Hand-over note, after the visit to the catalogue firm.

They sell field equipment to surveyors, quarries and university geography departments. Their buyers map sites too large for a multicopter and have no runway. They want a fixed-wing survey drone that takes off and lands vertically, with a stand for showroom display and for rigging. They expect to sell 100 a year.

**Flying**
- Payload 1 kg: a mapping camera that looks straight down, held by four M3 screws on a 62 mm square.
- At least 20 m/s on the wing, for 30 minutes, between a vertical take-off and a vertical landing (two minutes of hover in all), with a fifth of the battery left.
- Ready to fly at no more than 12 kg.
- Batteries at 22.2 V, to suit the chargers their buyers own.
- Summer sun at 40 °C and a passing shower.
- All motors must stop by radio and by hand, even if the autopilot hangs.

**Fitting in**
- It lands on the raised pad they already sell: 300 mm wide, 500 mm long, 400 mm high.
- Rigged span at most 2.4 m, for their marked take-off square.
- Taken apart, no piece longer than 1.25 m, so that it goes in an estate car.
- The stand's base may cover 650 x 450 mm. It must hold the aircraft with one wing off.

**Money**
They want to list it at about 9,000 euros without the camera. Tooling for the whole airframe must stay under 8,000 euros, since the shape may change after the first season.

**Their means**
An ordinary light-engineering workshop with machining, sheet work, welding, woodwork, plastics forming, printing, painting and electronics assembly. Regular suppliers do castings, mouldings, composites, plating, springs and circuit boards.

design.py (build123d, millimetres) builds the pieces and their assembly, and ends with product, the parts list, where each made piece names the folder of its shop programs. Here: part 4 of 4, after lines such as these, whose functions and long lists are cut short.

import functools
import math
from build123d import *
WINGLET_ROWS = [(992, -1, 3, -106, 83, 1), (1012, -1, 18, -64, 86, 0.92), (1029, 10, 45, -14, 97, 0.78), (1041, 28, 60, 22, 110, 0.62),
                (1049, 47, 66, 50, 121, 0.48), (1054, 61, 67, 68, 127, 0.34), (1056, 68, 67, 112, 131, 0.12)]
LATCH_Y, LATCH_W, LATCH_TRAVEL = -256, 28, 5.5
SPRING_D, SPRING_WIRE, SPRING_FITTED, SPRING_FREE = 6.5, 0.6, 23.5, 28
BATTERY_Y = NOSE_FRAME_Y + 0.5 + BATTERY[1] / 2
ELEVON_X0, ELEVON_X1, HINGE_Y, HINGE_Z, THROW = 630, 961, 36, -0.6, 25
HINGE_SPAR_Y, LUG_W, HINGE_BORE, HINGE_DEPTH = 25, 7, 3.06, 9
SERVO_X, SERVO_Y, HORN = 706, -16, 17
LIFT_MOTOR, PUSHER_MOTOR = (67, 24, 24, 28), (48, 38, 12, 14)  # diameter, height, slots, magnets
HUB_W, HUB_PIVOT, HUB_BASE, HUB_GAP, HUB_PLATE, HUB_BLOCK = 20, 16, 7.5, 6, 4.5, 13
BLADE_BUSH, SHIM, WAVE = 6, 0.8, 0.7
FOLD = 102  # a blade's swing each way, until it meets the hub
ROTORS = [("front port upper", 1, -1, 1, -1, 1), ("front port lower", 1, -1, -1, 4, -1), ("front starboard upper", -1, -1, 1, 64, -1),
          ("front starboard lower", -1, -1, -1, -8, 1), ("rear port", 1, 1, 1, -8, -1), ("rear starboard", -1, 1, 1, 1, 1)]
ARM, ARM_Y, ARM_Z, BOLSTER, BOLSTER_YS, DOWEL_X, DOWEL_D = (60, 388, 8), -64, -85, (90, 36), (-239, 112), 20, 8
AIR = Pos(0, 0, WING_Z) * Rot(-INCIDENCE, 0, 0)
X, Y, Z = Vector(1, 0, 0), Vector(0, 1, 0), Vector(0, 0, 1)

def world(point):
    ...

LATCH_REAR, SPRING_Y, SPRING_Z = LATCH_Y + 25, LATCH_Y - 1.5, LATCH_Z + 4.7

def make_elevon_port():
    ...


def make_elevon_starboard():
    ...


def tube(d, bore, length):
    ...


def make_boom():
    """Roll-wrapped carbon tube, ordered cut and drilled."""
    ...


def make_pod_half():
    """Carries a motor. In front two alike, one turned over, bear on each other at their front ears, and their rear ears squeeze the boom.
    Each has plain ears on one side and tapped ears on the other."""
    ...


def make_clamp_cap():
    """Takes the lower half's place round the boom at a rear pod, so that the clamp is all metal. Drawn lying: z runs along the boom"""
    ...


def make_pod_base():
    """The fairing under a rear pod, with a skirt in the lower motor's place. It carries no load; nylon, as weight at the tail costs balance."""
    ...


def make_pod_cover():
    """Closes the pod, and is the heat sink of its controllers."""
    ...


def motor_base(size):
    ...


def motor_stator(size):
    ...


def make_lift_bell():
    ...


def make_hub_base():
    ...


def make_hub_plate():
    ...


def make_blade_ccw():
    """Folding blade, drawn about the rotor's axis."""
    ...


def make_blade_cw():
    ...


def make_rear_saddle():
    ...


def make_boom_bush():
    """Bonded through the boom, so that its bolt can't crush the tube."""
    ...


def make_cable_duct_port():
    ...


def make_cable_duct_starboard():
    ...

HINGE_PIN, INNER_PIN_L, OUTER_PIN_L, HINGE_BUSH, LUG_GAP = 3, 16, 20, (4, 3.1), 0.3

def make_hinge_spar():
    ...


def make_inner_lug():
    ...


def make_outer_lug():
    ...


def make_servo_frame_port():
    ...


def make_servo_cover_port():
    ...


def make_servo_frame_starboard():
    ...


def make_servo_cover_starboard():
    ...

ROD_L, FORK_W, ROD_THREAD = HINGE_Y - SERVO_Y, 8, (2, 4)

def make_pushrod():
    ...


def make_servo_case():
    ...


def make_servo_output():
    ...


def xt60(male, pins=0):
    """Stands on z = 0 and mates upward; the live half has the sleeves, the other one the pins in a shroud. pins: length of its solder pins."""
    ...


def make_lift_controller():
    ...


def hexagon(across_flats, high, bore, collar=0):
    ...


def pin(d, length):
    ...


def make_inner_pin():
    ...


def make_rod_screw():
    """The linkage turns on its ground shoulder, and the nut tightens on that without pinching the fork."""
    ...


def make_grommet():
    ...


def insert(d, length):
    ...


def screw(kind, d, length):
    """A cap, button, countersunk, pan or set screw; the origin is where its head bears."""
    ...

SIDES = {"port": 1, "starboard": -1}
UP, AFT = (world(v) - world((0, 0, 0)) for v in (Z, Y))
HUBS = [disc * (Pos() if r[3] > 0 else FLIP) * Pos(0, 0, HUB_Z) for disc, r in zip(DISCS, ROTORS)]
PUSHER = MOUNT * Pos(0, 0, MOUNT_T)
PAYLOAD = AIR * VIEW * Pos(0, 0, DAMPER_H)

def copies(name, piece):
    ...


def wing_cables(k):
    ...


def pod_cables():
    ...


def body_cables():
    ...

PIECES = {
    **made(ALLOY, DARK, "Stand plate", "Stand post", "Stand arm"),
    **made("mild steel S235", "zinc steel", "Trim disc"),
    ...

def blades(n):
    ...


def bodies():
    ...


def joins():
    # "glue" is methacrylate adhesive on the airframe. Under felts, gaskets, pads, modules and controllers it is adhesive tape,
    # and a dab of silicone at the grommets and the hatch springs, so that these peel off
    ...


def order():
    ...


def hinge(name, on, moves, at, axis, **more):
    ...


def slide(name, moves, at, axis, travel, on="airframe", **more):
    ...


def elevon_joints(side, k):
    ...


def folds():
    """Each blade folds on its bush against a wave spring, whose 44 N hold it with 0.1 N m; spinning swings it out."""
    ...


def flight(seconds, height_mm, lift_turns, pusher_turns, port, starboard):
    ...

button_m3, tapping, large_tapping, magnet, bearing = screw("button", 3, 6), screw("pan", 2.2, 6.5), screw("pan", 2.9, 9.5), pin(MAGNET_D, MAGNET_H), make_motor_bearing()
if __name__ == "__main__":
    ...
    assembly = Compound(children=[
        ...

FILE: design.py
        *copies("Rear saddle", make_rear_saddle()),  # Rear saddle
        AIR * make_cable_duct_port(),  # Cable duct port-1
        AIR * make_cable_duct_starboard(),  # Cable duct starboard-1
        *copies("Hinge spar", make_hinge_spar()),  # Hinge spar
        *copies("Inner lug", make_inner_lug()),  # Inner lug
        *copies("Outer lug", make_outer_lug()),  # Outer lug
        AIR * make_elevon_port(),  # Elevon port-1
        AIR * make_elevon_starboard(),  # Elevon starboard-1
        *copies("Hinge bush", tube(*HINGE_BUSH, LUG_W)),  # Hinge bush
        *copies("Inner pin", make_inner_pin()),  # Inner pin
        *copies("Outer pin", pin(HINGE_PIN, OUTER_PIN_L)),  # Outer pin
        AIR * make_servo_frame_port(),  # Servo frame port-1
        AIR * make_servo_frame_starboard(),  # Servo frame starboard-1
        AIR * make_servo_cover_port(),  # Servo cover port-1
        AIR * make_servo_cover_starboard(),  # Servo cover starboard-1
        *copies("Servo case", make_servo_case()),  # Servo case
        *copies("Servo output", make_servo_output()),  # Servo output
        *copies("Servo screw", tapping),  # Servo screw
        *copies("Bay screw", tapping),  # Bay screw
        *copies("Pushrod", make_pushrod()),  # Pushrod
        *copies("Rod screw", make_rod_screw()),  # Rod screw
        *copies("Rod nut", hexagon(4, 1.6, ROD_THREAD[0], 0.6)),  # Rod nut
        *copies("Boom", make_boom()),  # Boom
        *copies("Boom bush", make_boom_bush()),  # Boom bush
        *copies("Boom bolt", screw("button", 5, 45)),  # Boom bolt
        *copies("Pod half", make_pod_half()),  # Pod half
        *copies("Pod base", make_pod_base()),  # Pod base
        *copies("Clamp cap", make_clamp_cap()),  # Clamp cap
        *copies("Ear insert", insert(3, 6)),  # Ear insert
        *copies("Ear washer", tube(7, 3.2, 0.5)),  # Ear washer
        *copies("Base insert", insert(2.5, 4)),  # Base insert
        *copies("Pod pin", pin(4, 40)),  # Pod pin
        *copies("Ear screw", screw("cap", 3, 30)),  # Ear screw
        *copies("Clamp screw", screw("cap", 3, 16)),  # Clamp screw
        *copies("Motor screw", screw("button", 4, 8)),  # Motor screw
        *copies("Pod cover", make_pod_cover()),  # Pod cover
        *copies("Cover screw", screw("button", 2.5, 10)),  # Cover screw
        *copies("Grommet", make_grommet()),  # Grommet
        *copies("Lift controller", make_lift_controller()),  # Lift controller
        *copies("Controller plug", xt60(False)),  # Controller plug
        *copies("Lift motor base", motor_base(LIFT_MOTOR)),  # Lift motor base
        *copies("Lift motor stator", motor_stator(LIFT_MOTOR)),  # Lift motor stator
        *copies("Lift motor bearing", bearing),  # Lift motor bearing
        *copies("Lift motor bell", make_lift_bell()),  # Lift motor bell
        *copies("Hub base", make_hub_base()),  # Hub base
        *copies("Hub plate", make_hub_plate()),  # Hub plate
        *copies("Hub screw", screw("countersunk", 3, 25)),  # Hub screw
        *copies("Blade bolt", screw("countersunk", 4, 16)),  # Blade bolt
        *copies("Blade bush", tube(BLADE_BUSH, 4.2, HUB_GAP)),  # Blade bush
        *copies("Blade shim", tube(12, BLADE_BUSH + 0.2, SHIM)),  # Blade shim
        *copies("Blade spring", tube(12, 6.4, WAVE)),  # Blade spring
        *copies("Blade CCW", make_blade_ccw()),  # Blade CCW
        *copies("Blade CW", make_blade_cw()),  # Blade CW
    ])

    product = {
        "name": "Tailless lift-and-cruise VTOL survey drone on its display stand",
        "yearly": 100,
        "pieces": PIECES,
        "bodies": bodies(),
        "joins": joins(),
        "joints": [
            slide("take-off", "airframe", (0, ARM_Y, ARM_Z), UP, 300, on="stand", lifts_off=True, comes_out=True, holds_by="load"),
            *[hinge(f"{r[0]} rotor", "airframe", f"{r[0]} rotor", hub.position, Z * r[5]) for r, hub in zip(ROTORS, HUBS)],
            *folds(),
            hinge("pusher", "airframe", "pusher", PUSHER.position, AFT),
            *[joint for side, k in SIDES.items() for joint in elevon_joints(side, k)],
            slide("latch", "latch", (0, LATCH_Y, SPRING_Z), AFT, LATCH_TRAVEL),
            slide("nose hatch", "nose hatch", (0, BATTERY_Y, 80), UP, 100, loose=True, after={"latch": LATCH_TRAVEL}),
        ],
        "stops": [{"joint": "latch", "at": at, "between": ["Latch slider-1", "Nose frame-1"]} for at in (0, LATCH_TRAVEL)]
                 + [{"joint": f"{r[0]} blade {k + 1}", "at": at, "between": [blade, f"Hub base-{n + 1}"]} for n, r in enumerate(ROTORS) for k, blade in enumerate(blades(n)) for at in (-FOLD, FOLD)],
        "loops": [{"between": [f"{side} pushrod", f"{side} elevon"], "at": list(world((k * SERVO_X, HINGE_Y, HINGE_Z - HORN))), "axis": list(X)} for side, k in SIDES.items()],
        "springs": [{"copy": "Latch spring-1", "from": ["latch", list(world((0, SPRING_Y, SPRING_Z)))], "to": ["airframe", list(world((0, SPRING_Y + SPRING_FITTED, SPRING_Z)))]}],
        "drives": [
            *[{"joint": f"{r[0]} rotor", "by": [f"Lift motor stator-{n + 1}", f"Lift motor bell-{n + 1}"], "rated": 0.7, "peak": 1.05, "speed": 34500} for n, r in enumerate(ROTORS)],
            {"joint": "pusher", "by": ["Pusher stator-1", "Pusher bell-1"], "rated": 0.9, "peak": 1.2, "speed": 48000},
            *[{"joint": f"{side} servo", "by": [f"Servo case-{w + 1}", f"Servo output-{w + 1}"], "rated": 0.5, "peak": 1.05, "speed": 400} for w, side in enumerate(SIDES)],
        ],
        "tools": [{"on": "Payload plate-1", "at": list(PAYLOAD.position), "payload_kg": 1}],  # the camera is this payload
        "balances": True,
        "cables": [*body_cables(), *wing_cables(1), *wing_cables(-1), *pod_cables()],
        "order": order(),
        "show": [flight(1, 0, 2, 0, 0, 0), flight(1.3, 250, 6, 0, 0, 0), flight(1, 280, 8, 3, THROW, THROW), flight(1, 300, 8, 7, -THROW, THROW),
                 flight(1, 280, 10, 10, THROW, -THROW), flight(1.4, 150, 14, 10, 0, 0)],
        # 71% rests on the front pods. At 5750 rpm a front pair lifts about 70 N, so the rotors lift 1.9 times the weight, trimmed.
        # It balances at y = -188, 25 (5% of the mean chord) ahead of the neutral point, and 13 ahead without the camera; a trim disc gives 2
        "spec": {"grams": 17500, "size": [2 * WINGLET_ROWS[-1][0], None, None], "volts": 22.2},
    }
